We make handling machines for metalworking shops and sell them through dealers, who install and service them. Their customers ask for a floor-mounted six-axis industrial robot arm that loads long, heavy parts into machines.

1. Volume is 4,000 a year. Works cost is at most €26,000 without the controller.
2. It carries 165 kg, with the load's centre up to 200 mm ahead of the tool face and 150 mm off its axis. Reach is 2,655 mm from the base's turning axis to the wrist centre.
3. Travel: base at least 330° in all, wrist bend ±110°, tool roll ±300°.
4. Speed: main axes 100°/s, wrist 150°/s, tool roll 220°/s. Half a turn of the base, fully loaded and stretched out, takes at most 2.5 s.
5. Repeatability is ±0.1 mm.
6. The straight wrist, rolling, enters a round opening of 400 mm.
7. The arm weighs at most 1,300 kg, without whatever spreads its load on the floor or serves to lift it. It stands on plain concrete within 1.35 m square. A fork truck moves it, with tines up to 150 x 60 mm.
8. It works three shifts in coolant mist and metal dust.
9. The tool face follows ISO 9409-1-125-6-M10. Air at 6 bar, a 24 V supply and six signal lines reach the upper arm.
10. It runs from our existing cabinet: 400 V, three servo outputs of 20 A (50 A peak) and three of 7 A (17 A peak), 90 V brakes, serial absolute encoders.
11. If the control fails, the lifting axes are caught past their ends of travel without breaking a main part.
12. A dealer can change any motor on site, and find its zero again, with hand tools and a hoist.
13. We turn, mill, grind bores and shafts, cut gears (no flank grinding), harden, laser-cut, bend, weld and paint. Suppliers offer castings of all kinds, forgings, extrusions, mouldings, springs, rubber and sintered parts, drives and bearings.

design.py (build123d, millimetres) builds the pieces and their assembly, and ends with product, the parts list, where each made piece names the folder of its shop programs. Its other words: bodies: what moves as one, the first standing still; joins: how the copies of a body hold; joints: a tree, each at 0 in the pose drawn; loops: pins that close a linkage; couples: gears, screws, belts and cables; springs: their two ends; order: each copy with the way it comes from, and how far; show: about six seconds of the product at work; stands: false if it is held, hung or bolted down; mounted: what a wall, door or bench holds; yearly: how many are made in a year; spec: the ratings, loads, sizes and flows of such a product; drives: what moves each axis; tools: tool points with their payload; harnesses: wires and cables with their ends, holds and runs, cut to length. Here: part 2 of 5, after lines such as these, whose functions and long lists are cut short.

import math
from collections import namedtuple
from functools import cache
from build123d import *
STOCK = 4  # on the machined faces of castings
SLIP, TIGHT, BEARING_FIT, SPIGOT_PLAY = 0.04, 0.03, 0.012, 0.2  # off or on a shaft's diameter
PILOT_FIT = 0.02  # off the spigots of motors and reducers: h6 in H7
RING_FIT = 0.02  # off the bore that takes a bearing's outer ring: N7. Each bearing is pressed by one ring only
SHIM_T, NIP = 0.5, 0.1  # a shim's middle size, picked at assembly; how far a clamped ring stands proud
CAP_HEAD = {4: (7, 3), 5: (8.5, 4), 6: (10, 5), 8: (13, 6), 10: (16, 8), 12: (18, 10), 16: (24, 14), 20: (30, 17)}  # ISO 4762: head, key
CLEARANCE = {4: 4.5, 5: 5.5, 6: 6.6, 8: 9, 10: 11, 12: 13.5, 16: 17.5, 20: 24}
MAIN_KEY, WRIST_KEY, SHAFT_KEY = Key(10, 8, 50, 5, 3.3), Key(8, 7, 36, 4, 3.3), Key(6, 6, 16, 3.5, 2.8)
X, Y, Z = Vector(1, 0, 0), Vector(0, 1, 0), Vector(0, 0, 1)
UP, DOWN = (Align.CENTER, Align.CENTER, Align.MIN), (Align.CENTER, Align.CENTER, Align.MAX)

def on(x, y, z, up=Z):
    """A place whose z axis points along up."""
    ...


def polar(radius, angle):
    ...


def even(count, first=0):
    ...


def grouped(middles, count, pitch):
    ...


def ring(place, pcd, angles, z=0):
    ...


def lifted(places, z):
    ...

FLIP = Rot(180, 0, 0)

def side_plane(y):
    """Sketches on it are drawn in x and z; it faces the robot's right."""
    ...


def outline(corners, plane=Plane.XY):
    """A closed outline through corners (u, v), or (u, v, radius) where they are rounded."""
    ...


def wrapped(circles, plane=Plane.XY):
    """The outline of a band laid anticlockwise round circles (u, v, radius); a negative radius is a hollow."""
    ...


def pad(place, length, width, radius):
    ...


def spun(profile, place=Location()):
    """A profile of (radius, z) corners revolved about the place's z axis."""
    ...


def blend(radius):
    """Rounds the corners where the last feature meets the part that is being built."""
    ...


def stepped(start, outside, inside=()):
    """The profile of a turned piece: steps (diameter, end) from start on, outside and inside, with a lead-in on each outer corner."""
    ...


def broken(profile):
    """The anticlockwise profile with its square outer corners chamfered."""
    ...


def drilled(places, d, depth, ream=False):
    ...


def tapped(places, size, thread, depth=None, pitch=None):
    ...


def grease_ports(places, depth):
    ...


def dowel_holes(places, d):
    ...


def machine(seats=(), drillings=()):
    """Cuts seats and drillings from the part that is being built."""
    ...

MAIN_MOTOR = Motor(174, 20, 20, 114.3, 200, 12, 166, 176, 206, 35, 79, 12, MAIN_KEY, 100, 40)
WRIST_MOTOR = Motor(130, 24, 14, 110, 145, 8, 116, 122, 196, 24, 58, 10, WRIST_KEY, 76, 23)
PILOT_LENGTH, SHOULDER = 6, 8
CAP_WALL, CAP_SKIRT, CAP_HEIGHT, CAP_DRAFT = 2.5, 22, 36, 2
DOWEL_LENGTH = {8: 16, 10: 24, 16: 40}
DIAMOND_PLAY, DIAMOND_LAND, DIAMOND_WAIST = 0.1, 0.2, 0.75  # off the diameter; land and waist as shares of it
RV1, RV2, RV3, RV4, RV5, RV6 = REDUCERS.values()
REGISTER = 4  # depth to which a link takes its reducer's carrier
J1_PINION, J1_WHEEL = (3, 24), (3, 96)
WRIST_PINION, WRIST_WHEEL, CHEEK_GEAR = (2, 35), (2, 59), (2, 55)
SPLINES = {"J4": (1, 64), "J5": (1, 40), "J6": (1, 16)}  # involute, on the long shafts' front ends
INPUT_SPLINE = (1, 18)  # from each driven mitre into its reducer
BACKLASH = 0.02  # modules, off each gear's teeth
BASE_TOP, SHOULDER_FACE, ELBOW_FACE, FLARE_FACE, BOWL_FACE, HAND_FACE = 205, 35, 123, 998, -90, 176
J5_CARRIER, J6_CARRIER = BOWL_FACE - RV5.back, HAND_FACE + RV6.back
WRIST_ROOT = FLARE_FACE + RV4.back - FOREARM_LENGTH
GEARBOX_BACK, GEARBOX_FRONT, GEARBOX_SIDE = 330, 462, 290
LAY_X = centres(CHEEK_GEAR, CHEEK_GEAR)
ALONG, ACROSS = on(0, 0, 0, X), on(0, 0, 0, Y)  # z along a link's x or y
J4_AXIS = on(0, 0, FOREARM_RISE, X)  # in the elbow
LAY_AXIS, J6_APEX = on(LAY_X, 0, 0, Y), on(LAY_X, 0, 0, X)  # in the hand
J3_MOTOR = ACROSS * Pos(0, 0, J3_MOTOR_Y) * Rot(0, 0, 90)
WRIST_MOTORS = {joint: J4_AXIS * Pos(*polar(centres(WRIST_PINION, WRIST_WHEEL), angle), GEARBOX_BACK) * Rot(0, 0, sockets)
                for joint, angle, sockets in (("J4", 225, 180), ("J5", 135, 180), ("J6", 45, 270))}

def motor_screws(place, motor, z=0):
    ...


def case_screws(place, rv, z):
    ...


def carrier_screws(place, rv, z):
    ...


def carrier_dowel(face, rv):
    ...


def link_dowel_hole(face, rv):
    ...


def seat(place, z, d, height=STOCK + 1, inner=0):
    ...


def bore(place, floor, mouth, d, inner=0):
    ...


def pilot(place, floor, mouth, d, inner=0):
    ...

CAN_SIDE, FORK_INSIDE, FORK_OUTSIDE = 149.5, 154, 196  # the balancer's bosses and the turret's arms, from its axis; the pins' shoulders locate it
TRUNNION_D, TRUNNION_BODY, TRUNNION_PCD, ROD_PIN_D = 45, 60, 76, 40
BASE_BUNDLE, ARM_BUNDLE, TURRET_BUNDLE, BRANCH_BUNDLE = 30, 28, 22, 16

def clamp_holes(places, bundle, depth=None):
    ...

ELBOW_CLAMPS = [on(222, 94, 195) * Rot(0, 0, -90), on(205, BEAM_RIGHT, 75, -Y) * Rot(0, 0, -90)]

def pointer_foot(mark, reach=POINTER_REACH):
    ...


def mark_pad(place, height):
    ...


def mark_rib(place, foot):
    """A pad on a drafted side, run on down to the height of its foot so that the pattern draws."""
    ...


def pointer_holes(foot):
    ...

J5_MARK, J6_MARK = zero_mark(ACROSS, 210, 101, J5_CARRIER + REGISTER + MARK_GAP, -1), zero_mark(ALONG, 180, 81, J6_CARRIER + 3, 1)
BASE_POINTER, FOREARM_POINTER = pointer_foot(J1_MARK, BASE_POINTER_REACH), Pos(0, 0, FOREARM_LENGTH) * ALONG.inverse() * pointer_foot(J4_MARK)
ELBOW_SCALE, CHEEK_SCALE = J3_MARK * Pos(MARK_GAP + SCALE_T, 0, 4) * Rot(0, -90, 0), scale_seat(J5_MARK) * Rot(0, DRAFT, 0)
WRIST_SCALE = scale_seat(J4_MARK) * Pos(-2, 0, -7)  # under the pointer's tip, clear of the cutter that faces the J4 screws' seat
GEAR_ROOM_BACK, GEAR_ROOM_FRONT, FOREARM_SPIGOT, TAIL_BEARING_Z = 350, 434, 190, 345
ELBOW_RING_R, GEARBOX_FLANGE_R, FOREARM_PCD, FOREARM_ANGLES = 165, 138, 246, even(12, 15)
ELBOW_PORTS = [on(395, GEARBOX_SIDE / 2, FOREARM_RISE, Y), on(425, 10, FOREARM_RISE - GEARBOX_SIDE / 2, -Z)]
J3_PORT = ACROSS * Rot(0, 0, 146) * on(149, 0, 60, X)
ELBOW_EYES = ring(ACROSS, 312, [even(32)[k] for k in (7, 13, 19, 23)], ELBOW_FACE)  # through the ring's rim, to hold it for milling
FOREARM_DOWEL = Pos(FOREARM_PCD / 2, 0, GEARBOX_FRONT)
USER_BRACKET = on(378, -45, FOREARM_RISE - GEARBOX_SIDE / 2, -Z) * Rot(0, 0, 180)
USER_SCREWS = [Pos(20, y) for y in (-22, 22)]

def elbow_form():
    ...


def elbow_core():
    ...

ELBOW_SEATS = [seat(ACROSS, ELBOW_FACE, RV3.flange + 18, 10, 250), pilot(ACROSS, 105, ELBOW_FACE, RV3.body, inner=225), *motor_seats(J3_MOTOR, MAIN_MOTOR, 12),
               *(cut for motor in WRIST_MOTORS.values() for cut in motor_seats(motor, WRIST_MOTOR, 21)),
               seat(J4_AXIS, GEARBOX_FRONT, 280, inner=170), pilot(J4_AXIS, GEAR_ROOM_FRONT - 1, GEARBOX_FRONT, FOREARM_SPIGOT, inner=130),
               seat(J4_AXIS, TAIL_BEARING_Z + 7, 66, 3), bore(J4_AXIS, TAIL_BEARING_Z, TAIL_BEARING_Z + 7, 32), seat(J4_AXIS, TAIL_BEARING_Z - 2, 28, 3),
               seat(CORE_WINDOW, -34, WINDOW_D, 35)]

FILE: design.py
ELBOW_HOLES = [*tapped(case_screws(ACROSS, RV3, ELBOW_FACE), 12, 25), *tapped(motor_screws(J3_MOTOR, MAIN_MOTOR), 12, 20),
               *tapped([screw for motor in WRIST_MOTORS.values() for screw in motor_screws(motor, WRIST_MOTOR)], 8, 13, 15),
               *tapped(ring(J4_AXIS, FOREARM_PCD, FOREARM_ANGLES, GEARBOX_FRONT), 12, 19.5, 22), *dowel_holes([J4_AXIS * FOREARM_DOWEL], 10),
               *clamp_holes(ELBOW_CLAMPS, ARM_BUNDLE), *drilled(ELBOW_EYES, CLEARANCE[6], 32),
               *grease_ports(ELBOW_PORTS, 14), *grease_ports([J3_PORT], 13), *tapped([USER_BRACKET * screw for screw in USER_SCREWS], 6, 11)]


def make_elbow_housing():
    with BuildPart() as elbow:
        add(elbow_form())
        add(elbow_core(), mode=Mode.SUBTRACT)
        machine(ELBOW_SEATS, ELBOW_HOLES)
    return elbow.part


# ---------------------------------------------------------------- forearm: z runs along J4, from J3
# A356 in temper T6. The J4 carrier's screws have 27 mm of thread in it, which is stronger than they are.
FOREARM_FLANGE_R, FOREARM_FLANGE_TOP, TUBE_BEARING_Z = 137, 483, 446
FOREARM_START = TUBE_BEARING_Z + NIP
TUBE_R, FLARE_R, FLARE_END, FOREARM_WALL = 67, 118, 1060, 10
BULKHEAD_Z, SPIGOT_RING_Z, TUBE_SEAL_Z, TUBE_SEAL = 956, GEARBOX_FRONT - 8, 973, (70, 90, 10)
ROOT_SEAL_Z, ROOT_SEAL = TUBE_BEARING_Z + 20, (TUBE_SEAL[0], 80, 8)  # its lip faces the gearbox, and keeps that grease out of the forearm
ROOT_WALL_Z, ROOT_HOLE, ROOT_CORE = ROOT_SEAL_Z + 4, 75, ROOT_SEAL[1] - 2 * STOCK
J4_PORT = Rot(0, 0, 240) * on(FLARE_R - 1, 0, FLARE_FACE - 9, X)  # leads between the tube's seal and the reducer
TUBE_RETAINER_D, TUBE_RETAINER_SCREWS = 184, ring(Location(), 170, even(6, 30))
FOREARM_PADS = [on(0, height, z, Y) for height, z in ((92, 620), (80, 860))]


@cache
def forearm_form():
    with BuildPart() as form:
        add(spun([(0, FOREARM_START - STOCK), (FOREARM_SPIGOT / 2 + STOCK, FOREARM_START - STOCK), (FOREARM_SPIGOT / 2 + STOCK, GEARBOX_FRONT - STOCK),
                  (FOREARM_FLANGE_R, GEARBOX_FRONT - STOCK), (FOREARM_FLANGE_R, FOREARM_FLANGE_TOP + STOCK, 2), (104, FOREARM_FLANGE_TOP + STOCK, 6),
                  (86, 545, 150), (TUBE_R, 780, 600), (TUBE_R, 905, 60), (FLARE_R, 1005, 40), (FLARE_R, FLARE_END + STOCK), (0, FLARE_END + STOCK)]))
        for place in FOREARM_PADS:  # for the user's equipment
            extrude(pad(place, 64, 26, 12), -24, taper=-6)
            blend(8)
        with Locations(J4_PORT):
            Cone(12, 9, 20, align=DOWN)
        mark_pad(FOREARM_POINTER, 8)
    return form.part


@cache
def forearm_core():
    return spun([(0, 400), (ROOT_CORE / 2, 400), (ROOT_CORE / 2, ROOT_WALL_Z, 3), (50, ROOT_WALL_Z, 6), (62, GEARBOX_FRONT, 6),
                 (80, GEARBOX_FRONT, 8), (87, 500, 40), (86 - FOREARM_WALL, 545, 150), (TUBE_R - FOREARM_WALL, 780, 600),
                 (TUBE_R - FOREARM_WALL, 908, 60), (81, BULKHEAD_Z, 6), (38, BULKHEAD_Z, 4),
                 (38, FLARE_FACE + STOCK), (88, FLARE_FACE + STOCK), (88, FLARE_FACE + REGISTER + STOCK),
                 (106, FLARE_FACE + REGISTER + STOCK), (106, 1100), (0, 1100)])


FOREARM_SEATS = [seat(FLIP, -FOREARM_START, 204), seat(FLIP, -GEARBOX_FRONT, 280, GEARBOX_FRONT - FOREARM_START + 1, FOREARM_SPIGOT - SLIP),
                 bore(FLIP, -TUBE_BEARING_Z - 10, -FOREARM_START, 85),
                 seat(Location(), FLARE_END, 240), seat(Location(), FLARE_FACE + REGISTER, RV4.flange + 4, 60),
                 bore(Location(), FLARE_FACE, FLARE_FACE + REGISTER, RV4.carrier), bore(Location(), TUBE_SEAL_Z, FLARE_FACE, TUBE_SEAL[1]),
                 seat(Location(), SPIGOT_RING_Z - 2, FOREARM_SPIGOT + 2, 4, FOREARM_SPIGOT - 5.1),  # groove for a 3 mm O-ring
                 seat(Location(), FOREARM_FLANGE_TOP, 280, inner=220),
                 bore(FLIP, -ROOT_SEAL_Z, -TUBE_BEARING_Z - 10, ROOT_SEAL[1]), seat(FLIP, -ROOT_WALL_Z - 1, ROOT_HOLE, 6)]
FOREARM_HOLES = [*drilled(ring(FLIP, FOREARM_PCD, FOREARM_ANGLES, -GEARBOX_FRONT), CLEARANCE[12], 24),
                 *tapped(carrier_screws(Location(), RV4, FLARE_FACE), 10, 30, 33), *link_dowel_hole(Pos(0, 0, FLARE_FACE) * FLIP, RV4),
                 *dowel_holes([FOREARM_DOWEL * FLIP], 10), *grease_ports([J4_PORT], 74),
                 *tapped([Pos(0, 0, FOREARM_START) * FLIP * screw for screw in TUBE_RETAINER_SCREWS], 6, 13),
                 *tapped([screw for place in FOREARM_PADS for screw in ring(place, 38, (0, 180))], 8, 12), *pointer_holes(FOREARM_POINTER)]


def make_forearm():
    with BuildPart() as forearm:
        add(forearm_form())
        add(forearm_core(), mode=Mode.SUBTRACT)
        machine(FOREARM_SEATS, FOREARM_HOLES)
    return forearm.part


# ---------------------------------------------------------------- wrist body
NECK_R, WRIST_FLANGE_FRONT = 56, -180
CARTRIDGE_BACK, CARTRIDGE_FRONT, RETAINER_PCD = -192, -82, 114
RETAINER_Z = SHIM_T - CARTRIDGE_BACK  # a second shim, picked after the one that sets the mesh, leaves the outer rings proud by the nip
PAIR_START, PAIR_END, CLIP_T, CLIP_GROOVE = 44, 74, 2, (55, 2.15)  # the paired bearings of the cross and lay shafts, and their DIN 472 groove
JOURNAL_D, JOURNAL_START, JOURNAL_END, JOURNAL_NOSE = 70, 58, 80, 4  # the nose is a 30 degree lead-in for the bearing
JOURNAL_SEAL = (75, 90, 6)
WRIST_PORTS = [Pos(0, 0, NECK_R + 3), Pos(CARTRIDGE_BACK - 4, 0, RV4.flange / 2)]
J4_SCREW_SEAT, J4_CASE_DOWEL = seat(ALONG, WRIST_FLANGE_FRONT, 220, STOCK, 181), Pos(RV4.case_pcd / 2, 0)

# Each driven mitre runs in a double-row bearing, in a flanged cup that is screwed to the housing over the shim that sets its mesh.
# Its spline gives the reducer torque only. z runs back from the mitre's apex
Cup = namedtuple("Cup", "bearing start pilot floor flange flange_t hub end pcd spline_end")
J5_BEARING_CUP, J6_BEARING_CUP = Cup((45, 58, 10), 43, 98, 48, 126, 4, 68, 58, 112, 90), Cup((25, 47, 16), 25.5, 56, 30, 84, 4, 56, 47, 70, 77)
SNAP_T, SNAP_DEPTH, SNAP_LAND = 1.5, 0.6, 3  # SB snap rings, and from a cup's mouth to its bearing


def cup_screws(place, cup, z):
    return ring(place, cup.pcd, even(4, 45), z)


def cup_seats(apex, cup, room):
    return [seat(apex, cup.floor, cup.flange + 3, room), bore(apex, cup.start - 0.5, cup.floor, cup.pilot)]


def cup_holes(apex, cup):
    return tapped(cup_screws(apex, cup, cup.floor), 5, 9, 11)


@cache
def wrist_form():
    with BuildPart() as form:
        add(spun([(0, WRIST_ROOT - STOCK), (RV4.flange / 2, WRIST_ROOT - STOCK), (RV4.flange / 2, WRIST_FLANGE_FRONT + 3), (89, WRIST_FLANGE_FRONT + 3),
                  (86, -171, 4), (NECK_R, -168, 16), (NECK_R, 0), (0, 0)], ALONG))
        add(spun([(0, BOWL_FACE - STOCK), (RV5.flange / 2, BOWL_FACE - STOCK), (RV5.flange / 2, -66, 6), (91, -62, 4), (88, -42, 14), (NECK_R + 3, -36, 10),
                  (NECK_R + 3, JOURNAL_START - 1, 10), (JOURNAL_D / 2 + STOCK, JOURNAL_START - 1), (JOURNAL_D / 2 + 3, JOURNAL_END + JOURNAL_NOSE + STOCK),
                  (0, JOURNAL_END + JOURNAL_NOSE + STOCK)], ACROSS))
        blend(3)
        mark_pad(WRIST_SCALE, 12)
        blend(3)
        mark_pad(pointer_foot(J5_MARK), 16)
    return form.part


@cache
def wrist_core():
    with BuildPart() as core:
        add(spun([(0, -240), (89, -240), (89, -204), (63, -200), (63, CARTRIDGE_BACK - STOCK), (44, CARTRIDGE_BACK - STOCK), (44, -20), (0, -20)], ALONG))
        add(spun([(0, -120), (76, -120), (76, -60), (60, -60), (60, -52), (46, -52), (46, 36, 8), (20, 36), (20, 110), (0, 110)], ACROSS))
    return core.part


def pair_seats(place, mouth):
    return [bore(place, PAIR_START, mouth, 52), seat(place, 26, 48, 20), seat(place, PAIR_END + SHIM_T + CLIP_T - CLIP_GROOVE[1], *CLIP_GROOVE)]


WRIST_SEATS = [seat(ALONG * FLIP, -WRIST_ROOT, 220, inner=170), pilot(ALONG * FLIP, -WRIST_ROOT - 6, -WRIST_ROOT, RV4.body, inner=140),
               seat(ALONG * FLIP, RETAINER_Z - NIP, 134, 12), bore(ALONG * FLIP, -CARTRIDGE_FRONT - SHIM_T, RETAINER_Z - NIP, 95),
               seat(ACROSS * FLIP, -BOWL_FACE, 204, inner=140), pilot(ACROSS * FLIP, 56, -BOWL_FACE, RV5.body, inner=84), *cup_seats(ACROSS * FLIP, J5_BEARING_CUP, STOCK + 5),
               seat(ACROSS, JOURNAL_END + JOURNAL_NOSE, 84), seat(ACROSS, JOURNAL_START, 112, 31, JOURNAL_D - PILOT_FIT),
               *pair_seats(ACROSS, JOURNAL_END + JOURNAL_NOSE)]
WRIST_HOLES = [*drilled(case_screws(ALONG * FLIP, RV4, -WRIST_ROOT), CLEARANCE[8], 34), *tapped(ring(ALONG * FLIP, RETAINER_PCD, even(4, 45), RETAINER_Z - NIP), 6, 12),
               *tapped(case_screws(ACROSS * FLIP, RV5, -BOWL_FACE), 8, 15), *grease_ports(WRIST_PORTS, 15), *drilled(WRIST_PORTS[1:], 5, 42),
               *dowel_holes([ALONG * FLIP * J4_CASE_DOWEL * Pos(0, 0, -WRIST_ROOT)], 8), *cup_holes(ACROSS * FLIP, J5_BEARING_CUP), *pointer_holes(pointer_foot(J5_MARK))]


def make_wrist_body():
    with BuildPart() as wrist:
        add(wrist_form())
        add(wrist_core(), mode=Mode.SUBTRACT)
        machine(WRIST_SEATS + [J4_SCREW_SEAT], WRIST_HOLES)
        r, tip_z, slope = JOURNAL_D / 2, JOURNAL_END + JOURNAL_NOSE, math.tan(math.radians(30))
        add(spun([(r + slope, JOURNAL_END - 1), (r + slope, tip_z), (r - JOURNAL_NOSE * slope, tip_z)], ACROSS), mode=Mode.SUBTRACT)
    return wrist.part


# ---------------------------------------------------------------- tilting housing, its cheek and its gear cover
CASE_R, CASE_INSIDE, CASE_FLOOR, CASE_RIM, CASE_WALL = 73, 83, 91, 115, 13
CHEEK_FACE, CHEEK_T, CHEEK_SEAT = J5_CARRIER + REGISTER, 22, 17
BRIDGE_X, BRIDGE_T, BRIDGE_WIDTH, BRIDGE_FOOT = 131, 48, 96, 150
COVER_T, COVER_SEAT, COVER_STOCK = 15, 6, 2
COVER_SCREWS = [*ring(Location(), 133, (90, 150, 210, 270)), *ring(Pos(LAY_X, 0), 133, (-90, -30, 30, 90))]
BRIDGE_SCREWS = [Pos(BRIDGE_X + 7, 24 * (k - 2.5)) for k in range(6)]  # their friction holds 2100 N m of J5's torque, and the round dowel 1500
BRIDGE_DOWELS, J6_PORT = [Pos(BRIDGE_X - 11, y) for y in (-48, 48)], Pos(150, 0, RV6.flange / 2)
CHEEK, COVER = on(0, CHEEK_FACE, 0, -Y), on(0, CASE_RIM, 0, Y)
CHEEK_PORTS, COVER_PORTS = ring(Location(), 24, (0, 180), CHEEK_T + 3), ring(Pos(LAY_X / 2, 0), 70, (90, 270), COVER_T)


def gear_case(radius, plane):
    return wrapped([(0, 0, radius), (LAY_X, 0, radius)], plane)


@cache
def tilt_form():
    with BuildPart() as form:
        with BuildPart() as case:
            extrude(gear_case(CASE_R, side_plane(CASE_RIM + STOCK)), CASE_RIM + STOCK - CASE_INSIDE)
            fillet(case.edges().group_by(Axis.Y)[0], 8)
        add(spun([(0, JOURNAL_START - 2), (54, JOURNAL_START - 2), (57, CASE_INSIDE + 2), (0, CASE_INSIDE + 2)], ACROSS))
        blend(5)
        add(spun([(0, -32), (31, -32, 12), (31, 24), (34, 36), (34, CASE_INSIDE + 2), (0, CASE_INSIDE + 2)], LAY_AXIS))
        blend(5)
        add(spun([(0, 106), (42, 108, 10), (RV6.flange / 2, 132, 8), (RV6.flange / 2, HAND_FACE + STOCK), (0, HAND_FACE + STOCK)], ALONG))
        extrude(pad(on(BRIDGE_X + 3, -30, 0, Y), BRIDGE_T - 6, BRIDGE_WIDTH, 10), CASE_INSIDE + 32)
        with BuildPart() as bridge:  # it widens toward the cheek, beside the neck's sweep
            half = [(CHEEK_FACE - STOCK, BRIDGE_FOOT / 2), (-84, BRIDGE_FOOT / 2, 30), (-16, BRIDGE_WIDTH / 2 - 12)]
            extrude(outline(half + [(y, -z, *radius) for y, z, *radius in half[::-1]], Plane.YZ.offset(BRIDGE_X)), BRIDGE_T / 2, both=True)
            fillet(bridge.edges().filter_by(Plane.YZ).filter_by(Axis.Z, reverse=True), 10)
        mark_pad(pointer_foot(J6_MARK), 6)
    return form.part


@cache
def tilt_core():
    with BuildPart() as core:
        extrude(gear_case(CASE_R - CASE_WALL, side_plane(140)), 140 - CASE_FLOOR)
        add(spun([(0, 40), (41, 40), (41, 100), (0, 100)], ACROSS))
        add(spun([(0, -25), (24.5, -25, 6), (24.5, 28), (21, 30), (21, 100), (0, 100)], LAY_AXIS))
        add(spun([(0, LAY_X + 6), (26, LAY_X + 6), (26, 144), (62, 144, 4), (62, HAND_FACE + 30), (0, HAND_FACE + 30)], ALONG))
    return core.part


TILT_SEATS = [seat(COVER, 0, 152), seat(COVER * Pos(LAY_X, 0), 0, 152), seat(COVER * Pos(LAY_X / 2, 0), 0, 184, inner=100), *pair_seats(LAY_AXIS, CASE_FLOOR),
              seat(ACROSS * FLIP, -JOURNAL_START - 2, 114), bore(ACROSS * FLIP, -JOURNAL_END, -JOURNAL_START - 2, 90 - RING_FIT), seat(CHEEK * Pos(BRIDGE_X, 0), 0, BRIDGE_FOOT + 8),
              seat(ALONG, HAND_FACE, RV6.flange + 3, inner=116), pilot(ALONG, HAND_FACE - 20, HAND_FACE, RV6.body, inner=88), *cup_seats(J6_APEX, J6_BEARING_CUP, STOCK + 1)]
TILT_HOLES = [*tapped([COVER * screw for screw in COVER_SCREWS], 6, 12), *tapped([CHEEK * screw for screw in BRIDGE_SCREWS], 12, 21),
              *tapped(case_screws(ALONG, RV6, HAND_FACE), 6, 14), *dowel_holes([CHEEK * dowel for dowel in BRIDGE_DOWELS], 10), *grease_ports([J6_PORT], 20),
              *cup_holes(J6_APEX, J6_BEARING_CUP), *pointer_holes(pointer_foot(J6_MARK))]


def make_tilting_housing():
    with BuildPart() as housing:
        add(tilt_form())
        add(tilt_core(), mode=Mode.SUBTRACT)
        machine(TILT_SEATS, TILT_HOLES)
    return housing.part


@cache
def cheek_form():
    with BuildPart() as form:
        extrude(wrapped([(0, 0, 93), *((BRIDGE_X + 5, side * (BRIDGE_FOOT / 2 - 18), 20) for side in (-1, 1))], Plane.XY.offset(-STOCK)), CHEEK_T + STOCK, taper=2)
        fillet(form.edges().group_by(Axis.Z)[-1], 7)
        with Locations((0, 0, CHEEK_T)):
            Cone(76, 72, 3, align=UP)
        mark_rib(CHEEK.inverse() * CHEEK_SCALE, -STOCK)
    return form.part


CHEEK_SCREWS, CHEEK_FOOT_SCREWS = carrier_screws(Location(), RV5, CHEEK_SEAT), lifted(BRIDGE_SCREWS, CHEEK_SEAT)
CHEEK_SEATS = [seat(FLIP, 0, 220, inner=120), pilot(FLIP, -REGISTER, 0, RV5.carrier)._replace(height=2 * STOCK + 1), seat(FLIP * Pos(122, 0), 0, 206),
               *(seat(screw, 0, 18, 9) for screw in CHEEK_SCREWS), *(seat(screw, 0, 20, 9) for screw in CHEEK_FOOT_SCREWS)]
CHEEK_HOLES = [*drilled(CHEEK_SCREWS, CLEARANCE[10], CHEEK_SEAT + 1), *drilled(CHEEK_FOOT_SCREWS, CLEARANCE[12], CHEEK_SEAT + 1), *grease_ports(CHEEK_PORTS, CHEEK_T + 2 * STOCK),
               *link_dowel_hole(Pos(0, 0, REGISTER), RV5), *dowel_holes([dowel * FLIP for dowel in BRIDGE_DOWELS], 10)]


def make_wrist_cheek():
    with BuildPart() as cheek:
        add(cheek_form())
        machine(CHEEK_SEATS, CHEEK_HOLES)
    return cheek.part


def cover_skin():
    with BuildPart() as skin:
        extrude(gear_case(CASE_R, Plane.XY.offset(-COVER_STOCK)), COVER_T + COVER_STOCK, taper=3)
        fillet(skin.edges().group_by(Axis.Z)[-1], 6)
    return skin.part


@cache
def cover_form():
    with BuildPart() as form:
        add(cover_skin())
        with BuildPart(mode=Mode.SUBTRACT) as hollow:
            extrude(gear_case(CASE_R - 17, Plane.XY.offset(-COVER_STOCK)), 9, taper=5)
            fillet(hollow.edges().group_by(Axis.Z)[-1], 4)
    return form.part


COVER_SEATS = [seat(FLIP * Pos(LAY_X / 2, 0), 0, 262, 3, 100), *(seat(screw, COVER_SEAT, 14, 10) for screw in COVER_SCREWS)]
COVER_HOLES = [*drilled(lifted(COVER_SCREWS, COVER_SEAT), CLEARANCE[6], COVER_SEAT + 1), *grease_ports(COVER_PORTS, 12)]


def make_gear_cover():
    with BuildPart() as cover:
        add(cover_form())
        machine(COVER_SEATS, COVER_HOLES)
    return cover.part


# ---------------------------------------------------------------- balancer: z along the rod, from the trunnions on y
CAN_R, CAN_BORE_R, CAN_BACK, CAN_FRONT, CAN_FLOOR = 142, 129, -185, 280, 14
LID_T, LID_SEAT, LID_SPIGOT, GUIDE_END = 24, 16, 5, 325
CAN_SCREWS = ring(Location(), 300, grouped(even(4, 45), 2, 26))
REAR_SCREWS = ring(FLIP, 128, (90, 270), -CAN_BACK)
CAN_BOSSES = [ACROSS * turn * Pos(0, 0, CAN_SIDE) for turn in (Location(), FLIP)]
ROD_D, BUSH_D, LID_PARTING = 50, 60, CAN_FRONT + 2
VENT_PCD, TRUNNION_SEAT, BUSH_SEAT, WIPER_Z, WIPER = 94, 18.5, 257, 315, (ROD_D, 62, 7)
JACK_HOLES = ring(FLIP, 128, (0, 180), -CAN_BACK)  # under the cover: two M12 screws push the rod out for pinning
GUIDE_PORT = Rot(0, 0, 45) * Pos(62, 0, GUIDE_END - 8) * Rot(0, 45, 0)

# Together 84 N/mm: 14 kN with the arm upright and 29 kN at J2's forward limit, at 790 MPa; hot-coiled, shot-peened and preset, with ground ends
# Each stands on a step of its own at both ends, round a spigot; the middle one is left-handed, so that they cannot tangle.
Spring = namedtuple("Spring", "wire outside coils free step hand")
SPRING_STEP = 6
OUTER_SPRING, INNER_SPRING, CORE_SPRING = NEST = (Spring(22, 248, 6.25, 630, 0, "right"), Spring(18, 192, 7.75, 580, SPRING_STEP, "left"),
                                                  Spring(15, 146, 9.25, 500, 2 * SPRING_STEP, "right"))


def spring_spigot(spring):
    return spring.outside - 2 * spring.wire - 1


def spring_steps(face, way, stock=0):
    """The corners of the steps on a face, from the outermost inward; a casting has stock and draft on them."""
    return [(spring_spigot(spring) / 2 + stock * slant, face + way * (spring.step + rise + stock)) for spring in NEST for slant, rise in ((1, 0), (0.8, SPRING_STEP))]


def can_flange(z):
    corners = [(143, -143, 84), (146, 0), (143, 143, 84), (0, 146), (-143, 143, 84), (-146, 0), (-143, -143, 84), (0, -146)]
    return outline(corners, Plane.XY.offset(z))


@cache
def can_form():
    with BuildPart() as form:
        add(spun([(0, CAN_BACK), (88, CAN_BACK), (CAN_R, CAN_BACK + 3, 32), (CAN_R, CAN_FRONT), (0, CAN_FRONT)]))
        with BuildPart() as flange:  # its corners run out into the barrel
            extrude(can_flange(CAN_FRONT + STOCK), -70)
            add(spun([(0, CAN_FRONT - 64), (CAN_R - 2, CAN_FRONT - 64), (176, CAN_FRONT - 24), (176, CAN_FRONT + 5), (0, CAN_FRONT + 5)]), mode=Mode.INTERSECT)
        with Locations(*lifted(CAN_BOSSES, STOCK)):
            Cone(52, 42, 25, align=DOWN)
        blend(8)
    return form.part


@cache
def can_core():
    return spun([(0, CAN_BACK - 40), (45, CAN_BACK - 40), (45, CAN_BACK + CAN_FLOOR), (CAN_BORE_R, CAN_BACK + CAN_FLOOR, 22), (CAN_BORE_R, CAN_FRONT + 50), (0, CAN_FRONT + 50)])


CAN_SEATS = [seat(Location(), CAN_FRONT, 344, inner=250), bore(Location(), CAN_FRONT - LID_SPIGOT - 1, CAN_FRONT, 2 * CAN_BORE_R + 6, inner=220),
             *(cut for boss in CAN_BOSSES for cut in (seat(boss, 0, 92), seat(boss, -25, TRUNNION_D + 2, 26), bore(boss, -TRUNNION_SEAT, 0, 52)))]
CAN_HOLES = [*tapped(lifted(CAN_SCREWS, CAN_FRONT), 12, 23), *tapped(REAR_SCREWS, 6, CAN_FLOOR + 2), *tapped(JACK_HOLES, 12, CAN_FLOOR + 4)]


def make_balancer_case():
    with BuildPart() as case:
        add(can_form())
        add(can_core(), mode=Mode.SUBTRACT)
        machine(CAN_SEATS, CAN_HOLES)
    return case.part


@cache
def lid_form():
    with BuildPart() as form:
        extrude(can_flange(LID_PARTING), CAN_FRONT + LID_T - LID_PARTING, taper=3)
        fillet(form.edges().group_by(Axis.Z)[-1], 8)
        extrude(can_flange(LID_PARTING), CAN_FRONT - STOCK - LID_PARTING, taper=3)
        steps = spring_steps(CAN_FRONT - LID_SPIGOT, -1, STOCK)[::-1]
        add(spun([(0, steps[0][1]), *steps, (CAN_BORE_R + 6, CAN_FRONT - LID_SPIGOT - STOCK), (CAN_BORE_R + 7, CAN_FRONT - STOCK), (110, CAN_FRONT + LID_T - 1),
                  (72, GUIDE_END - 18, 5), (54, GUIDE_END, 2), (0, GUIDE_END)]))
        add(spun([(0, steps[0][1]), (26, steps[0][1]), (25, LID_PARTING), (27, GUIDE_END), (0, GUIDE_END)]), mode=Mode.SUBTRACT)
    return form.part


LID_STEPS = len(NEST) * SPRING_STEP
LID_SEATS = [*(seat(FLIP, LID_SPIGOT + spring.step - CAN_FRONT, spring.outside + 28, LID_STEPS - spring.step + 2 * STOCK + 1, spring_spigot(spring)) for spring in NEST[::-1]),
             seat(FLIP, -CAN_FRONT, 344, LID_SPIGOT + LID_STEPS + 2 * STOCK + 1, 2 * CAN_BORE_R + 6 - SPIGOT_PLAY),
             seat(FLIP, -BUSH_SEAT, 74), bore(FLIP, -WIPER_Z - 1, -BUSH_SEAT, BUSH_D),
             seat(Location(), WIPER_Z + WIPER[2], 74), bore(Location(), WIPER_Z, WIPER_Z + WIPER[2], WIPER[1]),
             *(seat(screw, CAN_FRONT + LID_SEAT, 22, 10) for screw in CAN_SCREWS)]
LID_VENTS = ring(Location(), VENT_PCD, even(4), GUIDE_END)
LID_HOLES = [*drilled(lifted(CAN_SCREWS, CAN_FRONT + LID_SEAT), CLEARANCE[12], LID_SEAT + 1), *drilled(LID_VENTS, 7.5, 73), *grease_ports([GUIDE_PORT], 14),
             *drilled([GUIDE_PORT], 4, 48)]


def make_balancer_front_plate():
    with BuildPart() as plate:
        add(lid_form())
        machine(LID_SEATS, LID_HOLES)
    return plate.part


# ---------------------------------------------------------------- standard parts
def tube(inside, outside, start, end):
    return [(inside / 2, start), (outside / 2, start), (outside / 2, end), (inside / 2, end)]


def octagon(radius, z, half):
    """The section of a slim bearing, or of its groove."""
    return [(radius + i * half, z + j * half) for i, j in ((-1, -0.5), (-0.5, -1), (0.5, -1), (1, -0.5), (1, 0.5), (0.5, 1), (-0.5, 1), (-1, 0.5))]


def hex_socket(z, flats, depth):
    with BuildSketch(Plane.XY.offset(z)) as socket:
        RegularPolygon(flats / 2, 6, major_radius=False)
    extrude(socket.sketch, -depth, mode=Mode.SUBTRACT)


def key_place(shaft, z, key):
    """On the floor of a keyseat on the +x side of a shaft."""
    return on(shaft / 2 - key.shaft_depth, 0, z, X) * Rot(0, 0, 90)


def keyseat(shaft, z, key):
    with BuildSketch(key_place(shaft, z, key)) as slot:
        SlotOverall(key.length, key.width)
    extrude(slot.sketch, key.height, mode=Mode.SUBTRACT)


def keyway(hole, start, end, key):
    with Locations((0, 0, start)):
        Box(hole / 2 + key.hub_depth, key.width, end - start, align=(Align.MIN, Align.CENTER, Align.MIN), mode=Mode.SUBTRACT)


@cache
def make_cap_screw(size, length):
    head, key = CAP_HEAD[size]
    with BuildPart() as screw:
        add(spun([(0, -length), (size / 2, -length), (size / 2, 0), (head / 2, 0), (head / 2, 0.9 * size), (head / 2 - 0.1 * size, size), (0, size)]))
        hex_socket(size, key, 0.55 * size)
    return screw.part


def make_set_screw(size, length):
    with BuildPart() as screw:
        Cylinder(size / 2, length, align=DOWN)
        hex_socket(0, size / 2, size / 2)
    return screw.part


def make_dowel(d):
    return spun(stepped(-DOWEL_LENGTH[d] / 2, [(d + BEARING_FIT, DOWEL_LENGTH[d] / 2)]))  # ISO 8734, m6


def make_diamond_dowel(d):
    """A round m6 shank below z = 0, and above it a head that bears on two lands, toward +y and -y."""
    half, land, waist = DOWEL_LENGTH[d] / 2, DIAMOND_LAND * d / 2, DIAMOND_WAIST * d / 2
    with BuildPart() as dowel:
        add(spun(stepped(-half, [(d + BEARING_FIT, 0), (d - DIAMOND_PLAY, half)])))
        for side in (1, -1):
            relief = [(land, -d / 2), (d, -d / 2), (d, d / 2), (land, d / 2), (waist, 0)]
            extrude(outline([(side * x, y) for x, y in relief]), half, mode=Mode.SUBTRACT)
    return dowel.part


def make_washer(inside, outside, thickness):
    return spun(tube(inside, outside, 0, thickness))


def make_key(key):
    with BuildPart() as part:
        with BuildSketch():
            SlotOverall(key.length, key.width)
        extrude(amount=key.height)
    return part.part


def make_circlip(inside, outside, thickness):
    with BuildPart() as clip:
        add(make_washer(inside, outside, thickness))
        Box(outside, 5, 3 * thickness, align=(Align.MIN, Align.CENTER, Align.CENTER), mode=Mode.SUBTRACT)
    return clip.part


def make_hex_nut(size, flats, height):
    with BuildPart() as nut:
        with BuildSketch():
            RegularPolygon(flats / 2, 6, major_radius=False)
            Circle(size / 2, mode=Mode.SUBTRACT)
        extrude(amount=height)
    return nut.part


def make_lock_nut():  # DIN 981 KM12
    with BuildPart() as nut:
        add(spun([(30, 0), (36, 0), (40, 3), (40, 11), (30, 11)]))
        with PolarLocations(40, 4):
            Box(6, 7, 24, mode=Mode.SUBTRACT)
    return nut.part


def make_sealed_ring(inside, outside, width):
    """An outer ring with a seal on each side."""
    with BuildPart() as sealed:
        add(make_outer_ring(inside, outside, width))
        add([spun(tube(0.7 * inside + 0.3 * outside + 0.2, outside - 1, z, z + 0.5)) for z in (0.2, width - 0.7)])
    return sealed.part


def make_outer_ring(inside, outside, width):
    """With its balls, drawn as one row"""
    section, middle = (outside - inside) / 2, width / 2
    lip, ball = outside / 2 - 0.3 * section, min(0.25 * section, 0.3 * width)
    return spun([(lip, 0), (outside / 2, 0), (outside / 2, width), (lip, width), (lip, middle + ball), (inside / 2 + 0.35 * section, middle + ball),
                 (inside / 2 + 0.2 * section + 0.02, middle + ball / 2 - 0.02), (inside / 2 + 0.2 * section + 0.02, middle - ball / 2 + 0.02),
                 (inside / 2 + 0.35 * section, middle - ball), (lip, middle - ball)])


def make_inner_ring(inside, outside, width):
    section, middle = (outside - inside) / 2, width / 2
    lip, race, ball = inside / 2 + 0.3 * section, inside / 2 + 0.2 * section, min(0.25 * section, 0.3 * width)
    return spun([(inside / 2, 0), (lip, 0), (lip, middle - 0.9 * ball), (race, middle - ball / 2), (race, middle + ball / 2), (lip, middle + 0.9 * ball),
                 (lip, width), (inside / 2, width)])


def make_needle_bearing(inside, outside, width):
    """A drawn cup is a little over its size until it is pressed in."""
    return spun(tube(inside + SLIP, outside + SLIP, 0, width))


def make_shaft_seal(inside, outside, width):
    r, rim, t = inside / 2, outside / 2, (outside - inside) / 10
    return spun([(r + t, 0), (rim, 0), (rim, width), (rim - t, width), (rim - t, t), (r + 1.75 * t, t), (r + t, width - t / 2), (r, width - t / 2), (r, width - 1.25 * t)])


def make_o_ring(hole, cord):
    """As it sits in its groove, pressed on the hole."""
    return spun(octagon((hole - cord) / 2 + 0.15 * cord, 0, cord / 2))

def o_ring_groove(d, z, cord):
    add(spun(tube(d - 1.7 * cord, d + 1, z - 0.66 * cord, z + 0.66 * cord)), mode=Mode.SUBTRACT)


def make_grease_nipple():
    with BuildPart() as nipple:
        add(spun([(0, -5.5), (5, -5.5), (5, 0), (3, 3), (2.4, 5), (3.2, 7), (3.2, 8), (1.6, 10.5), (0, 10.5)]))
        with BuildSketch():
            RegularPolygon(5.5, 6, major_radius=False)
        extrude(amount=3)
    return nipple.part


def make_grease_plug():
    with BuildPart() as plug:
        Cylinder(5, 8, align=DOWN)
        hex_socket(0, 5, 4)
    return plug.part


# ---------------------------------------------------------------- servo motors
ENCODER_SOCKET, SOCKET_THREAD = 12, 8
PILOT_CORD, CASE_CORD, CAP_SEAL_Z = 2, 3, 25.5


def motor_outline(motor, z, inset=0, radius=10):
    flat = motor.flats / 2 - inset
    short = math.sqrt(2) * (motor.diagonal / 2 - inset) - flat
    corners = [(flat, -short), (flat, short), (short, flat), (-short, flat), (-flat, short), (-flat, -short), (-short, -flat), (short, -flat)]
    return outline([(*corner, radius - inset) for corner in corners], Plane.XY.offset(z))


def cap_place(motor):
    return Pos(0, 0, -motor.length) * FLIP


def cap_screws(motor, z=0):
    return ring(Location(), motor.diagonal - 12, even(4, 45), z)


def power_socket(motor):
    return on(motor.flats / 2 + 6, 0, motor.socket + 3 - motor.length, X)


def encoder_socket(motor):
    return on(motor.flats / 2 + 2, 0, -motor.length - 9, X)


def motor_bearings(motor):
    return [Pos(0, 0, -10), Pos(0, 0, 8 - motor.length)]


def motor_key_z(motor):
    return motor.shaft_length - 5 - motor.key.length / 2


def make_motor_case(motor):
    room = motor.flats - 16
    with BuildPart() as case:
        extrude(pad(Location(), motor.flange, motor.flange, motor.corner), -motor.flange_t)
        extrude(motor_outline(motor, 0, 1.5), -motor.length)
        extrude(motor_outline(motor, 0), -motor.flange_t - 22)
        extrude(motor_outline(motor, -motor.length), 50)
        Cylinder((motor.pilot - PILOT_FIT) / 2, PILOT_LENGTH, align=UP)
        o_ring_groove(motor.pilot, PILOT_LENGTH / 2, PILOT_CORD)
        with Locations(power_socket(motor)):
            Box(motor.socket + 7, motor.socket + 7, 8, align=DOWN)
            Cylinder(motor.socket / 2, SOCKET_THREAD, align=UP)
        add(spun(tube(0, room, 16 - motor.length, -22)), mode=Mode.SUBTRACT)
        add(spun(tube(0, motor.shaft + 12, -motor.length, PILOT_LENGTH)), mode=Mode.SUBTRACT)
        add([spun(tube(0, motor.shaft + 34, -6, 6), bearing) for bearing in motor_bearings(motor)], mode=Mode.SUBTRACT)
        machine(drillings=drilled([cap_place(motor) * screw for screw in cap_screws(motor)], 4, 10)
                + drilled(ring(Location(), motor.pcd, even(4, 45)), CLEARANCE[motor.screw], motor.flange_t))
    return case.part


def make_motor_stator(motor):
    room, gap, back = motor.flats / 2 - 8, 0.29 * motor.flats, 52 - motor.length
    return spun([(gap + 4, back), (room - 5, back), (room - 5, back + 16), (room, back + 16), (room, -42), (room - 5, -42), (room - 5, -26),
                 (gap + 4, -26), (gap + 4, -42), (gap, -42), (gap, back + 16), (gap + 4, back + 16)])


def make_motor_brake(motor):
    room, back, hub = motor.flats / 2 - 8, 16 - motor.length, motor.shaft / 2 + 8
    return spun([(hub, back), (room, back), (room, back + 32), (hub, back + 32), (hub, back + 27.3), (room - 9, back + 27.3), (room - 9, back + 22.7), (hub, back + 22.7)])


def make_motor_rotor(motor):
    """Shaft, brake disc and magnets."""
    journal, magnets, disc, back = motor.shaft + 8, 0.58 * motor.flats - 2, motor.flats - 38, -motor.length
    steps = [(journal, back + 39), (disc, back + 43), (journal, back + 68), (magnets, -42), (journal, -20), (journal + 3, -16), (journal, -4), (journal + 3, 0),
             (journal, SHOULDER), (motor.shaft, motor.shaft_length)]
    with BuildPart() as rotor:
        add(spun(stepped(back + 1, steps)))
        keyseat(motor.shaft, motor_key_z(motor), motor.key)
        machine(drillings=drilled([Pos(0, 0, motor.shaft_length)], motor.end_screw, 24))
    return rotor.part


def make_motor_bearing(motor):
    return spun(tube(motor.shaft + 8 + SLIP, motor.shaft + 34 - SLIP, -5.98, 5.98))


def dome_radius(motor, z, inset=CAP_WALL):
    return motor.dome / 2 - inset + (CAP_HEIGHT - z) * math.tan(math.radians(CAP_DRAFT))


def make_cap_o_ring(motor):
    return make_o_ring(2 * dome_radius(motor, CAP_SEAL_Z), PILOT_CORD)


def make_motor_encoder(motor):
    """Its body, with the socket on a neck: a cup round the board, which the cap's dome shuts on an O-ring."""
    with BuildPart() as encoder:
        add(spun(stepped(0, [(motor.dome - 2 * CAP_WALL, CAP_SEAL_Z + 3.5)], [(0, 18), (motor.dome - 16, CAP_SEAL_Z + 3.5)]), cap_place(motor)))
        o_ring_groove(2 * dome_radius(motor, CAP_SEAL_Z), -motor.length - CAP_SEAL_Z, PILOT_CORD)
        with Locations(cap_place(motor)):
            Box(motor.flats / 2 + 2, 14, 16, align=(Align.MIN, Align.CENTER, Align.MIN))
            with PolarLocations(motor.dome / 2 - 15, 3):
                Cylinder(2.5, 23, align=UP)
        with Locations(encoder_socket(motor)):
            Cylinder(ENCODER_SOCKET / 2, SOCKET_THREAD, align=UP)
    return encoder.part


def make_encoder_board(motor):
    with BuildPart() as board:
        with Locations(cap_place(motor) * Pos(0, 0, 23)):
            Cylinder(motor.dome / 2 - 10, 1.6, align=UP)
            Box(14, 14, 3.2, align=UP)
            with Locations((17, 0)):
                Box(6, 16, 6, align=UP)
            with Locations((-14, 9), (-14, -9)):
                Cylinder(4, 7, align=UP)
    return board.part


def make_angle_plug(thread):
    """The cable leaves along x."""
    d = thread + 5
    with BuildPart() as plug:
        add(spun([(0, SOCKET_THREAD), (thread / 2, SOCKET_THREAD), (thread / 2, 0), (d / 2, 0), (d / 2, 12), (d / 2 - 1, 13), (d / 2 - 1, 14 + d, 3), (0, 14 + d)]))
        with Locations(plug_mouth(thread)):
            Cylinder(d / 2 - 3, 1.5 * d, align=DOWN)
    return plug.part


def plug_mouth(thread):
    return on(1.5 * (thread + 5), 0, 13 + (thread + 5) / 2, X)


def cap_skin(motor, inset):
    """The encoder cap's outside, or with its wall as inset the room under it."""
    with BuildPart() as skin:
        extrude(motor_outline(motor, 0, inset, 24), CAP_SKIRT - inset, taper=CAP_DRAFT)
        fillet(skin.edges().group_by(Axis.Z)[-1], 4 - inset)
        top = CAP_HEIGHT - inset
        add(spun([(0, 10), (dome_radius(motor, 10, inset), 10), (dome_radius(motor, top, inset), top, 6 - inset), (0, top)]))
        blend(0.5 + inset)
        with Locations(*cap_screws(motor, CAP_WALL - inset)):
            Cone(7 + inset, 8 + inset, CAP_SKIRT, align=UP, mode=Mode.SUBTRACT)
        if inset:  # the inside corners round the screws' wells
            fillet(skin.edges(Select.NEW).filter_by_position(Axis.Z, 1, CAP_SKIRT), 1)
    return skin.part


def cap_notch(motor):
    with BuildPart() as notch:
        extrude(outline([(-9, 0), (9, 0), (8, 17, 1), (-8, 17, 1)], Plane.YZ.offset(motor.flats / 2 - 8)), 12)
    return notch.part


def encoder_cap(motor):
    with BuildPart() as cap:
        add(cap_skin(motor, 0))
        add([cap_skin(motor, CAP_WALL), cap_notch(motor)], mode=Mode.SUBTRACT)
        with Locations(*cap_screws(motor)):
            Cylinder(CLEARANCE[4] / 2, CAP_WALL, align=UP, mode=Mode.SUBTRACT)
    return cap.part


def make_main_encoder_cap():
    return encoder_cap(MAIN_MOTOR)


def make_wrist_encoder_cap():
    return encoder_cap(WRIST_MOTOR)


# ---------------------------------------------------------------- cycloidal reducers
LIP_SQUEEZE, J4_SCREW_GRIP = 0.4, 62.5
THROW, LOBES = 1, 23  # cranks and discs are drawn at rest on the carrier, with few lobes and without teeth


def disc_room(rv):
    return -0.37 * rv.length, -0.73 * rv.length


def bearing_half(rv):
    return 0.015 * rv.carrier + 1


def reducer_bearings(rv):
    top, bottom = disc_room(rv)
    return [Pos(0, 0, top + bearing_half(rv) + 1), Pos(0, 0, bottom - bearing_half(rv) - 1)]


def reducer_discs(rv):
    top, bottom = disc_room(rv)
    return [Pos(THROW, 0, (top + bottom) / 2), Pos(-THROW, 0, bottom)]


def reducer_cranks(rv):
    return ring(Location(), 2 * rv.crank, even(3))


def reducer_pillars(rv):
    """Their places and radius. J4's unit is bolted through them, from the back."""
    if rv is RV4:
        return carrier_screws(Location(), rv, 0), 8.5
    return ring(Location(), 2 * rv.crank + 0.1 * rv.carrier, even(3, 60)), 0.07 * rv.carrier


def carrier_thread(rv):
    return 1.75 * rv.screw + 1


def socket_span(rv):
    """The bore of the input gear: from the back, or in a hollow one from the front."""
    return (-33, -3) if rv.bore else (-rv.length - rv.tail, -0.45 * rv.length)


def make_reducer_case(rv):
    top, bottom = disc_room(rv)
    inside = rv.carrier + 1
    with BuildPart() as case:
        add(spun(tube(inside, rv.body - PILOT_FIT, -rv.length, -6)))
        add(spun(broken(tube(inside, rv.flange, -rv.back, -rv.front))))
        add([spun(octagon(rv.carrier / 2, 0, bearing_half(rv)), bearing) for bearing in reducer_bearings(rv)], mode=Mode.SUBTRACT)
        add(make_reducer_seal(rv), mode=Mode.SUBTRACT)
        with Locations(*ring(Location(), inside, even(LOBES + 1, 5), bottom)):
            Cylinder(0.014 * rv.carrier, top - bottom, align=UP)
        if rv is RV4:
            add(spun(tube(rv.socket, rv.body - PILOT_FIT, -rv.length - 1.5, -rv.length)))
            machine(drillings=drilled(case_screws(FLIP, rv, rv.back), rv.case_screw, 20) + drilled(carrier_screws(FLIP, rv, rv.length + 1.5), 18, 2)
                    + dowel_holes([FLIP * J4_CASE_DOWEL * Pos(0, 0, rv.back)], 8))
        else:
            o_ring_groove(rv.body, -rv.back - 8, CASE_CORD)
            machine(drillings=drilled(case_screws(Location(), rv, -rv.front), CLEARANCE[rv.case_screw], rv.back - rv.front))
    return case.part


def make_reducer_carrier(rv):
    top, bottom = disc_room(rv)
    with BuildPart() as carrier:
        add([spun(broken(tube(rv.hub + 1, rv.carrier - PILOT_FIT, *span))) for span in ((top, 0), (1 - rv.length, bottom))])
        pillars, radius = reducer_pillars(rv)
        with Locations(*lifted(pillars, bottom)):
            Cylinder(radius, top - bottom, align=UP)
        add([spun(octagon(radius, 0, half), bearing) for bearing in reducer_bearings(rv)
             for radius, half in ((rv.carrier / 2, bearing_half(rv) + SLIP), (rv.hub / 2 + 1, 2.5))], mode=Mode.SUBTRACT)
        with Locations(*reducer_cranks(rv)):
            Cylinder(rv.crank - rv.sun / 2 + 1, 0.17 * rv.length, align=DOWN, mode=Mode.SUBTRACT)
            Cylinder(0.035 * rv.carrier, rv.length, align=DOWN, mode=Mode.SUBTRACT)
        if rv is RV4:
            machine([seat(screw, 0, 17, 12) for screw in carrier_screws(FLIP, rv, J4_SCREW_GRIP)], drilled(pillars, CLEARANCE[rv.screw], rv.length))
        else:
            machine(drillings=drilled(carrier_screws(Location(), rv, 0), rv.screw, carrier_thread(rv)))
        if rv.dowel:
            machine(drillings=dowel_holes([carrier_dowel(Location(), rv)], rv.dowel.d))
    return carrier.part


def make_reducer_bearing(rv):
    return spun(octagon(rv.carrier / 2, 0, bearing_half(rv)))


def make_input_bearing(rv):
    return spun(octagon(rv.hub / 2 + 1, 0, 2.5))


def make_reducer_seal(rv):
    return spun(tube(rv.carrier - 2 * LIP_SQUEEZE, rv.carrier + 5, -11, -7))


def make_reducer_crank(rv):
    top, bottom = disc_room(rv)
    with BuildPart() as crank:
        add(spun(tube(0, 2 * rv.crank - rv.sun - 0.4, -0.17 * rv.length, -3)))
        add(spun(tube(0, 0.07 * rv.carrier, 2 - rv.length, -4)))
        with Locations(*reducer_discs(rv)):
            Cylinder(0.055 * rv.carrier, (top - bottom) / 2, align=UP)
    return crank.part


def make_reducer_disc(rv):
    top, bottom = disc_room(rv)
    tip, (pillars, radius) = 0.486 * rv.carrier - THROW, reducer_pillars(rv)
    with BuildPart() as disc:
        with BuildSketch():
            Polygon(*[polar(tip - 0.012 * rv.carrier * (k % 4 // 2), angle) for k, angle in enumerate(even(4 * LOBES))], align=None)
            Circle(rv.hub / 2 + 2 * THROW, mode=Mode.SUBTRACT)
            with PolarLocations(rv.crank, 3):
                Circle(0.055 * rv.carrier, mode=Mode.SUBTRACT)
            with Locations(*pillars):
                Circle(radius + 1.5 * THROW, mode=Mode.SUBTRACT)
        extrude(amount=(top - bottom) / 2 - 0.5)
    return disc.part


SLEEVE_TOP, SLEEVE_PCD = 15, 128


def make_reducer_input(rv):
    with BuildPart() as gear:
        add(spun(tube(rv.bore, rv.hub, -rv.length - rv.tail, -0.19 * rv.length)))
        add(spun(tube(rv.bore, rv.sun, -0.19 * rv.length, -3 if rv.socket else SLEEVE_TOP)))
        add([spun(octagon(rv.hub / 2 + 1, 0, 2.5 + SLIP), bearing) for bearing in reducer_bearings(rv)], mode=Mode.SUBTRACT)
        if rv in (RV4, RV5, RV6):
            spline = SPLINES["J4"] if rv is RV4 else INPUT_SPLINE
            add(spun(tube(0, spline_bore(spline), *socket_span(rv))), mode=Mode.SUBTRACT)
            spur_teeth(spline, *socket_span(rv), inner=True)
        elif rv.socket:
            add(spun(tube(0, rv.socket + PILOT_FIT, *socket_span(rv))), mode=Mode.SUBTRACT)
            keyway(rv.socket, *socket_span(rv), MAIN_KEY)
        else:
            machine(drillings=drilled(ring(Location(), SLEEVE_PCD, even(6), SLEEVE_TOP), 8, 16))
    return gear.part


# ---------------------------------------------------------------- gears and shafts, all
# No machine here grinds or laps flanks. So the spurs (14.6 m/s at most) and the J5 mitres (8.4 m/s) are cut last, to ISO grade 6, in steel that is
# already tempered to 30 HRC, and no quench warps them: their flanks bear 750 MPa, and have 550 at most at rated torque
# The four small mitres of J6 need a hard case, and run under 6 m/s; their seats are ground true to the hardened teeth.
PRESSURE_ANGLE = math.radians(20)


def half_gap(module, teeth, radius):
    """Half the angle between two involute flanks, in degrees."""
    involute = lambda angle: math.tan(angle) - angle
    base = module * teeth / 2 * math.cos(PRESSURE_ANGLE)
    return math.degrees((math.pi / 2 + BACKLASH) / teeth - involute(PRESSURE_ANGLE) + involute(math.acos(min(base / radius, 1))))


def spur_flank(gear, side, inner=False):
    """Points from root to tip on one side of a gap on +x, in a gear or in the hub that fits on it."""
    module, teeth = gear
    radii = [module * (teeth / 2 + height) for height in (-1.25, -0.85, 0, 1.15)]
    half = lambda radius: (180 + math.degrees(BACKLASH)) / teeth - half_gap(*gear, radius) if inner else half_gap(*gear, radius)
    return [polar(radius, side * half(radius)) for radius in radii]


def spline_bore(spline):
    return spline[0] * (spline[1] - 1.6)


def spur_teeth(gear, start, end, inner=False):
    """Cuts the gaps; a gear has a tooth on +x, and a hub a gap."""
    teeth = gear[1]
    left, right = (spur_flank(gear, side, inner) for side in (-1, 1))
    with BuildSketch() as gap:
        with BuildLine():
            Polyline(right[1], right[0], left[0], left[1])
            ThreePointArc(*left[1:])
            Line(left[3], right[3])
            ThreePointArc(*right[:0:-1])
        make_face()
    with BuildSketch(Plane.XY.offset(start)) as gaps:
        with PolarLocations(0, teeth, 0 if inner else 180 / teeth):
            add(gap.sketch)
    extrude(gaps.sketch, end - start, dir=Z, mode=Mode.SUBTRACT)


# A mitre gear's apex lies at its origin, with z toward its back.
def cone_length(mitre):
    return mitre[0] * mitre[1] / math.sqrt(2)


def on_cone(along, above):
    return (along + above) / math.sqrt(2), (along - above) / math.sqrt(2)


def mitre_profile(mitre, outside, inside=()):
    """A mitre gear's head, with steps (diameter, end) behind it."""
    module, _, face = mitre
    heel = cone_length(mitre)
    toe = heel - face
    head = [on_cone(toe, -1.2 * module * toe / heel - 0.5), on_cone(toe, module * toe / heel), on_cone(heel, module), on_cone(heel, -1.2 * module - 1)]
    side = lambda start, steps: [(d / 2, z) for (d, end), begin in zip(steps, [start, *(end for _, end in steps)]) for z in (begin, end)]
    inside = inside or [(14, math.ceil(head[0][1]) + 2), (0, outside[-1][1])]
    return broken(head + side(head[-1][1], outside) + side(head[0][1], inside)[::-1])


def mitre_flank(mitre):
    """Root, pitch point and tip of the flank on the +y side of a gap on +x, at the heel."""
    module, teeth, _ = mitre
    heel = cone_length(mitre)
    points = [polar(radius, half_gap(module, teeth * math.sqrt(2), radius)) for radius in (heel - 1.2 * module, heel, heel + 1.15 * module)]
    return [Vector(on_cone(heel, out - heel)[0], side, on_cone(heel, out - heel)[1]) for out, side in points]


def mitre_teeth(mitre):
    flank = mitre_flank(mitre)
    sections = []
    for size in (0.55, 1.1):
        left, right = ([Vector(p.X, side * p.Y, p.Z) * size for p in flank] for side in (1, -1))
        with BuildLine() as section:
            ThreePointArc(*left)
            Line(left[2], right[2])
            ThreePointArc(*right[::-1])
            Line(right[0], left[0])
        sections.append(Face(section.wire()))
    with BuildPart() as gap:
        loft(sections, ruled=True)
    add([gap.part.rotate(Axis.Z, angle) for angle in even(mitre[1], 180 / mitre[1])], mode=Mode.SUBTRACT)


def tip(gear):
    return gear[0] * (gear[1] + 2)


# A keyed spur gear: its profile, the span of its teeth, and the bore and span of its keyway.
Spur = namedtuple("Spur", "gear profile teeth bore span key")


def motor_pinion(gear, motor, hub, start, end):
    seat_z, wide = motor.shaft_length + 1, motor.shaft + motor.key.width + 1
    outside = [(hub, start), (tip(gear), end)] + [(hub, seat_z)] * (seat_z > end)
    inside = [(motor.shaft + SLIP, seat_z)] + [(wide, end)] * (end > seat_z)
    return Spur(gear, stepped(SHOULDER, outside, inside), (start, end), motor.shaft, (SHOULDER, seat_z), motor.key)


def shaft_wheel(start, hole, *hub):
    return Spur(WRIST_WHEEL, stepped(start, [(tip(WRIST_WHEEL), start + 18), *hub], [(hole, hub[-1][1])]), (start, start + 18), hole, (start, hub[-1][1]), SHAFT_KEY)


def spur_gear(spur):
    with BuildPart() as gear:
        add(spun(spur.profile))
        spur_teeth(spur.gear, *spur.teeth)
        keyway(spur.bore, *spur.span, spur.key)
    return gear.part


J1_WASHER, PINION_WASHER, CHEEK_WASHER = (13, 44, 10), (10.5, 30, 8), (8.4, 26, 6)  # hole, outside, thickness
WHEEL_Z, JOURNALS = {"J4": 411, "J5": 379, "J6": 353}, {"J4": 65, "J5": 45, "J6": 20}
J1_PINION_SPUR = motor_pinion(J1_PINION, MAIN_MOTOR, 60, 104, 132)
PINIONS = {joint: motor_pinion(WRIST_PINION, WRIST_MOTOR, 42, z - GEARBOX_BACK - 1, z - GEARBOX_BACK + 19) for joint, z in WHEEL_Z.items()}
WHEELS = {"J4": shaft_wheel(WHEEL_Z["J4"], JOURNALS["J4"] - RING_FIT, (84, TUBE_BEARING_Z - 7), (76, TUBE_BEARING_Z)),
          "J5": shaft_wheel(WHEEL_Z["J5"], JOURNALS["J5"], (66, 407)), "J6": shaft_wheel(WHEEL_Z["J6"], JOURNALS["J6"], (40, 377))}
CHEEK_GEAR_START, CHEEK_GEAR_SEAT, CHEEK_GEAR_END = 93, 106, 110
CHEEK_SPUR = Spur(CHEEK_GEAR, stepped(PAIR_END, [(32, CHEEK_GEAR_START), (tip(CHEEK_GEAR), CHEEK_GEAR_END)], [(20, CHEEK_GEAR_SEAT), (30, CHEEK_GEAR_END)]),
                  (CHEEK_GEAR_START, CHEEK_GEAR_END), 20, (PAIR_END, CHEEK_GEAR_SEAT), SHAFT_KEY)


def make_j1_pinion():
    return spur_gear(J1_PINION_SPUR)


def make_j4_pinion():
    return spur_gear(PINIONS["J4"])


def make_j5_pinion():
    return spur_gear(PINIONS["J5"])


def make_j6_pinion():
    return spur_gear(PINIONS["J6"])


def make_j4_wheel():
    return spur_gear(WHEELS["J4"])


def make_j5_wheel():
    return spur_gear(WHEELS["J5"])


def make_j6_wheel():
    return spur_gear(WHEELS["J6"])


def make_cheek_gear():
    return spur_gear(CHEEK_SPUR)


CENTRE_GEAR_TEETH, CENTRE_GEAR_WEB, CENTRE_GEAR_RIM = (-4, 20), 8, 250
CENTRE_GEAR = stepped(CENTRE_GEAR_TEETH[0], [(tip(J1_WHEEL), CENTRE_GEAR_TEETH[1])], [(RV1.hub + SLIP, 0), (RV1.bore, CENTRE_GEAR_WEB), (CENTRE_GEAR_RIM, CENTRE_GEAR_TEETH[1])])
CENTRE_GEAR_HOLES = drilled(ring(Location(), SLEEVE_PCD, even(6), CENTRE_GEAR_WEB), CLEARANCE[8], CENTRE_GEAR_WEB + 1)


def make_centre_gear():
    with BuildPart() as gear:
        add(spun(CENTRE_GEAR))
        spur_teeth(J1_WHEEL, *CENTRE_GEAR_TEETH)
        machine(drillings=CENTRE_GEAR_HOLES)
    return gear.part
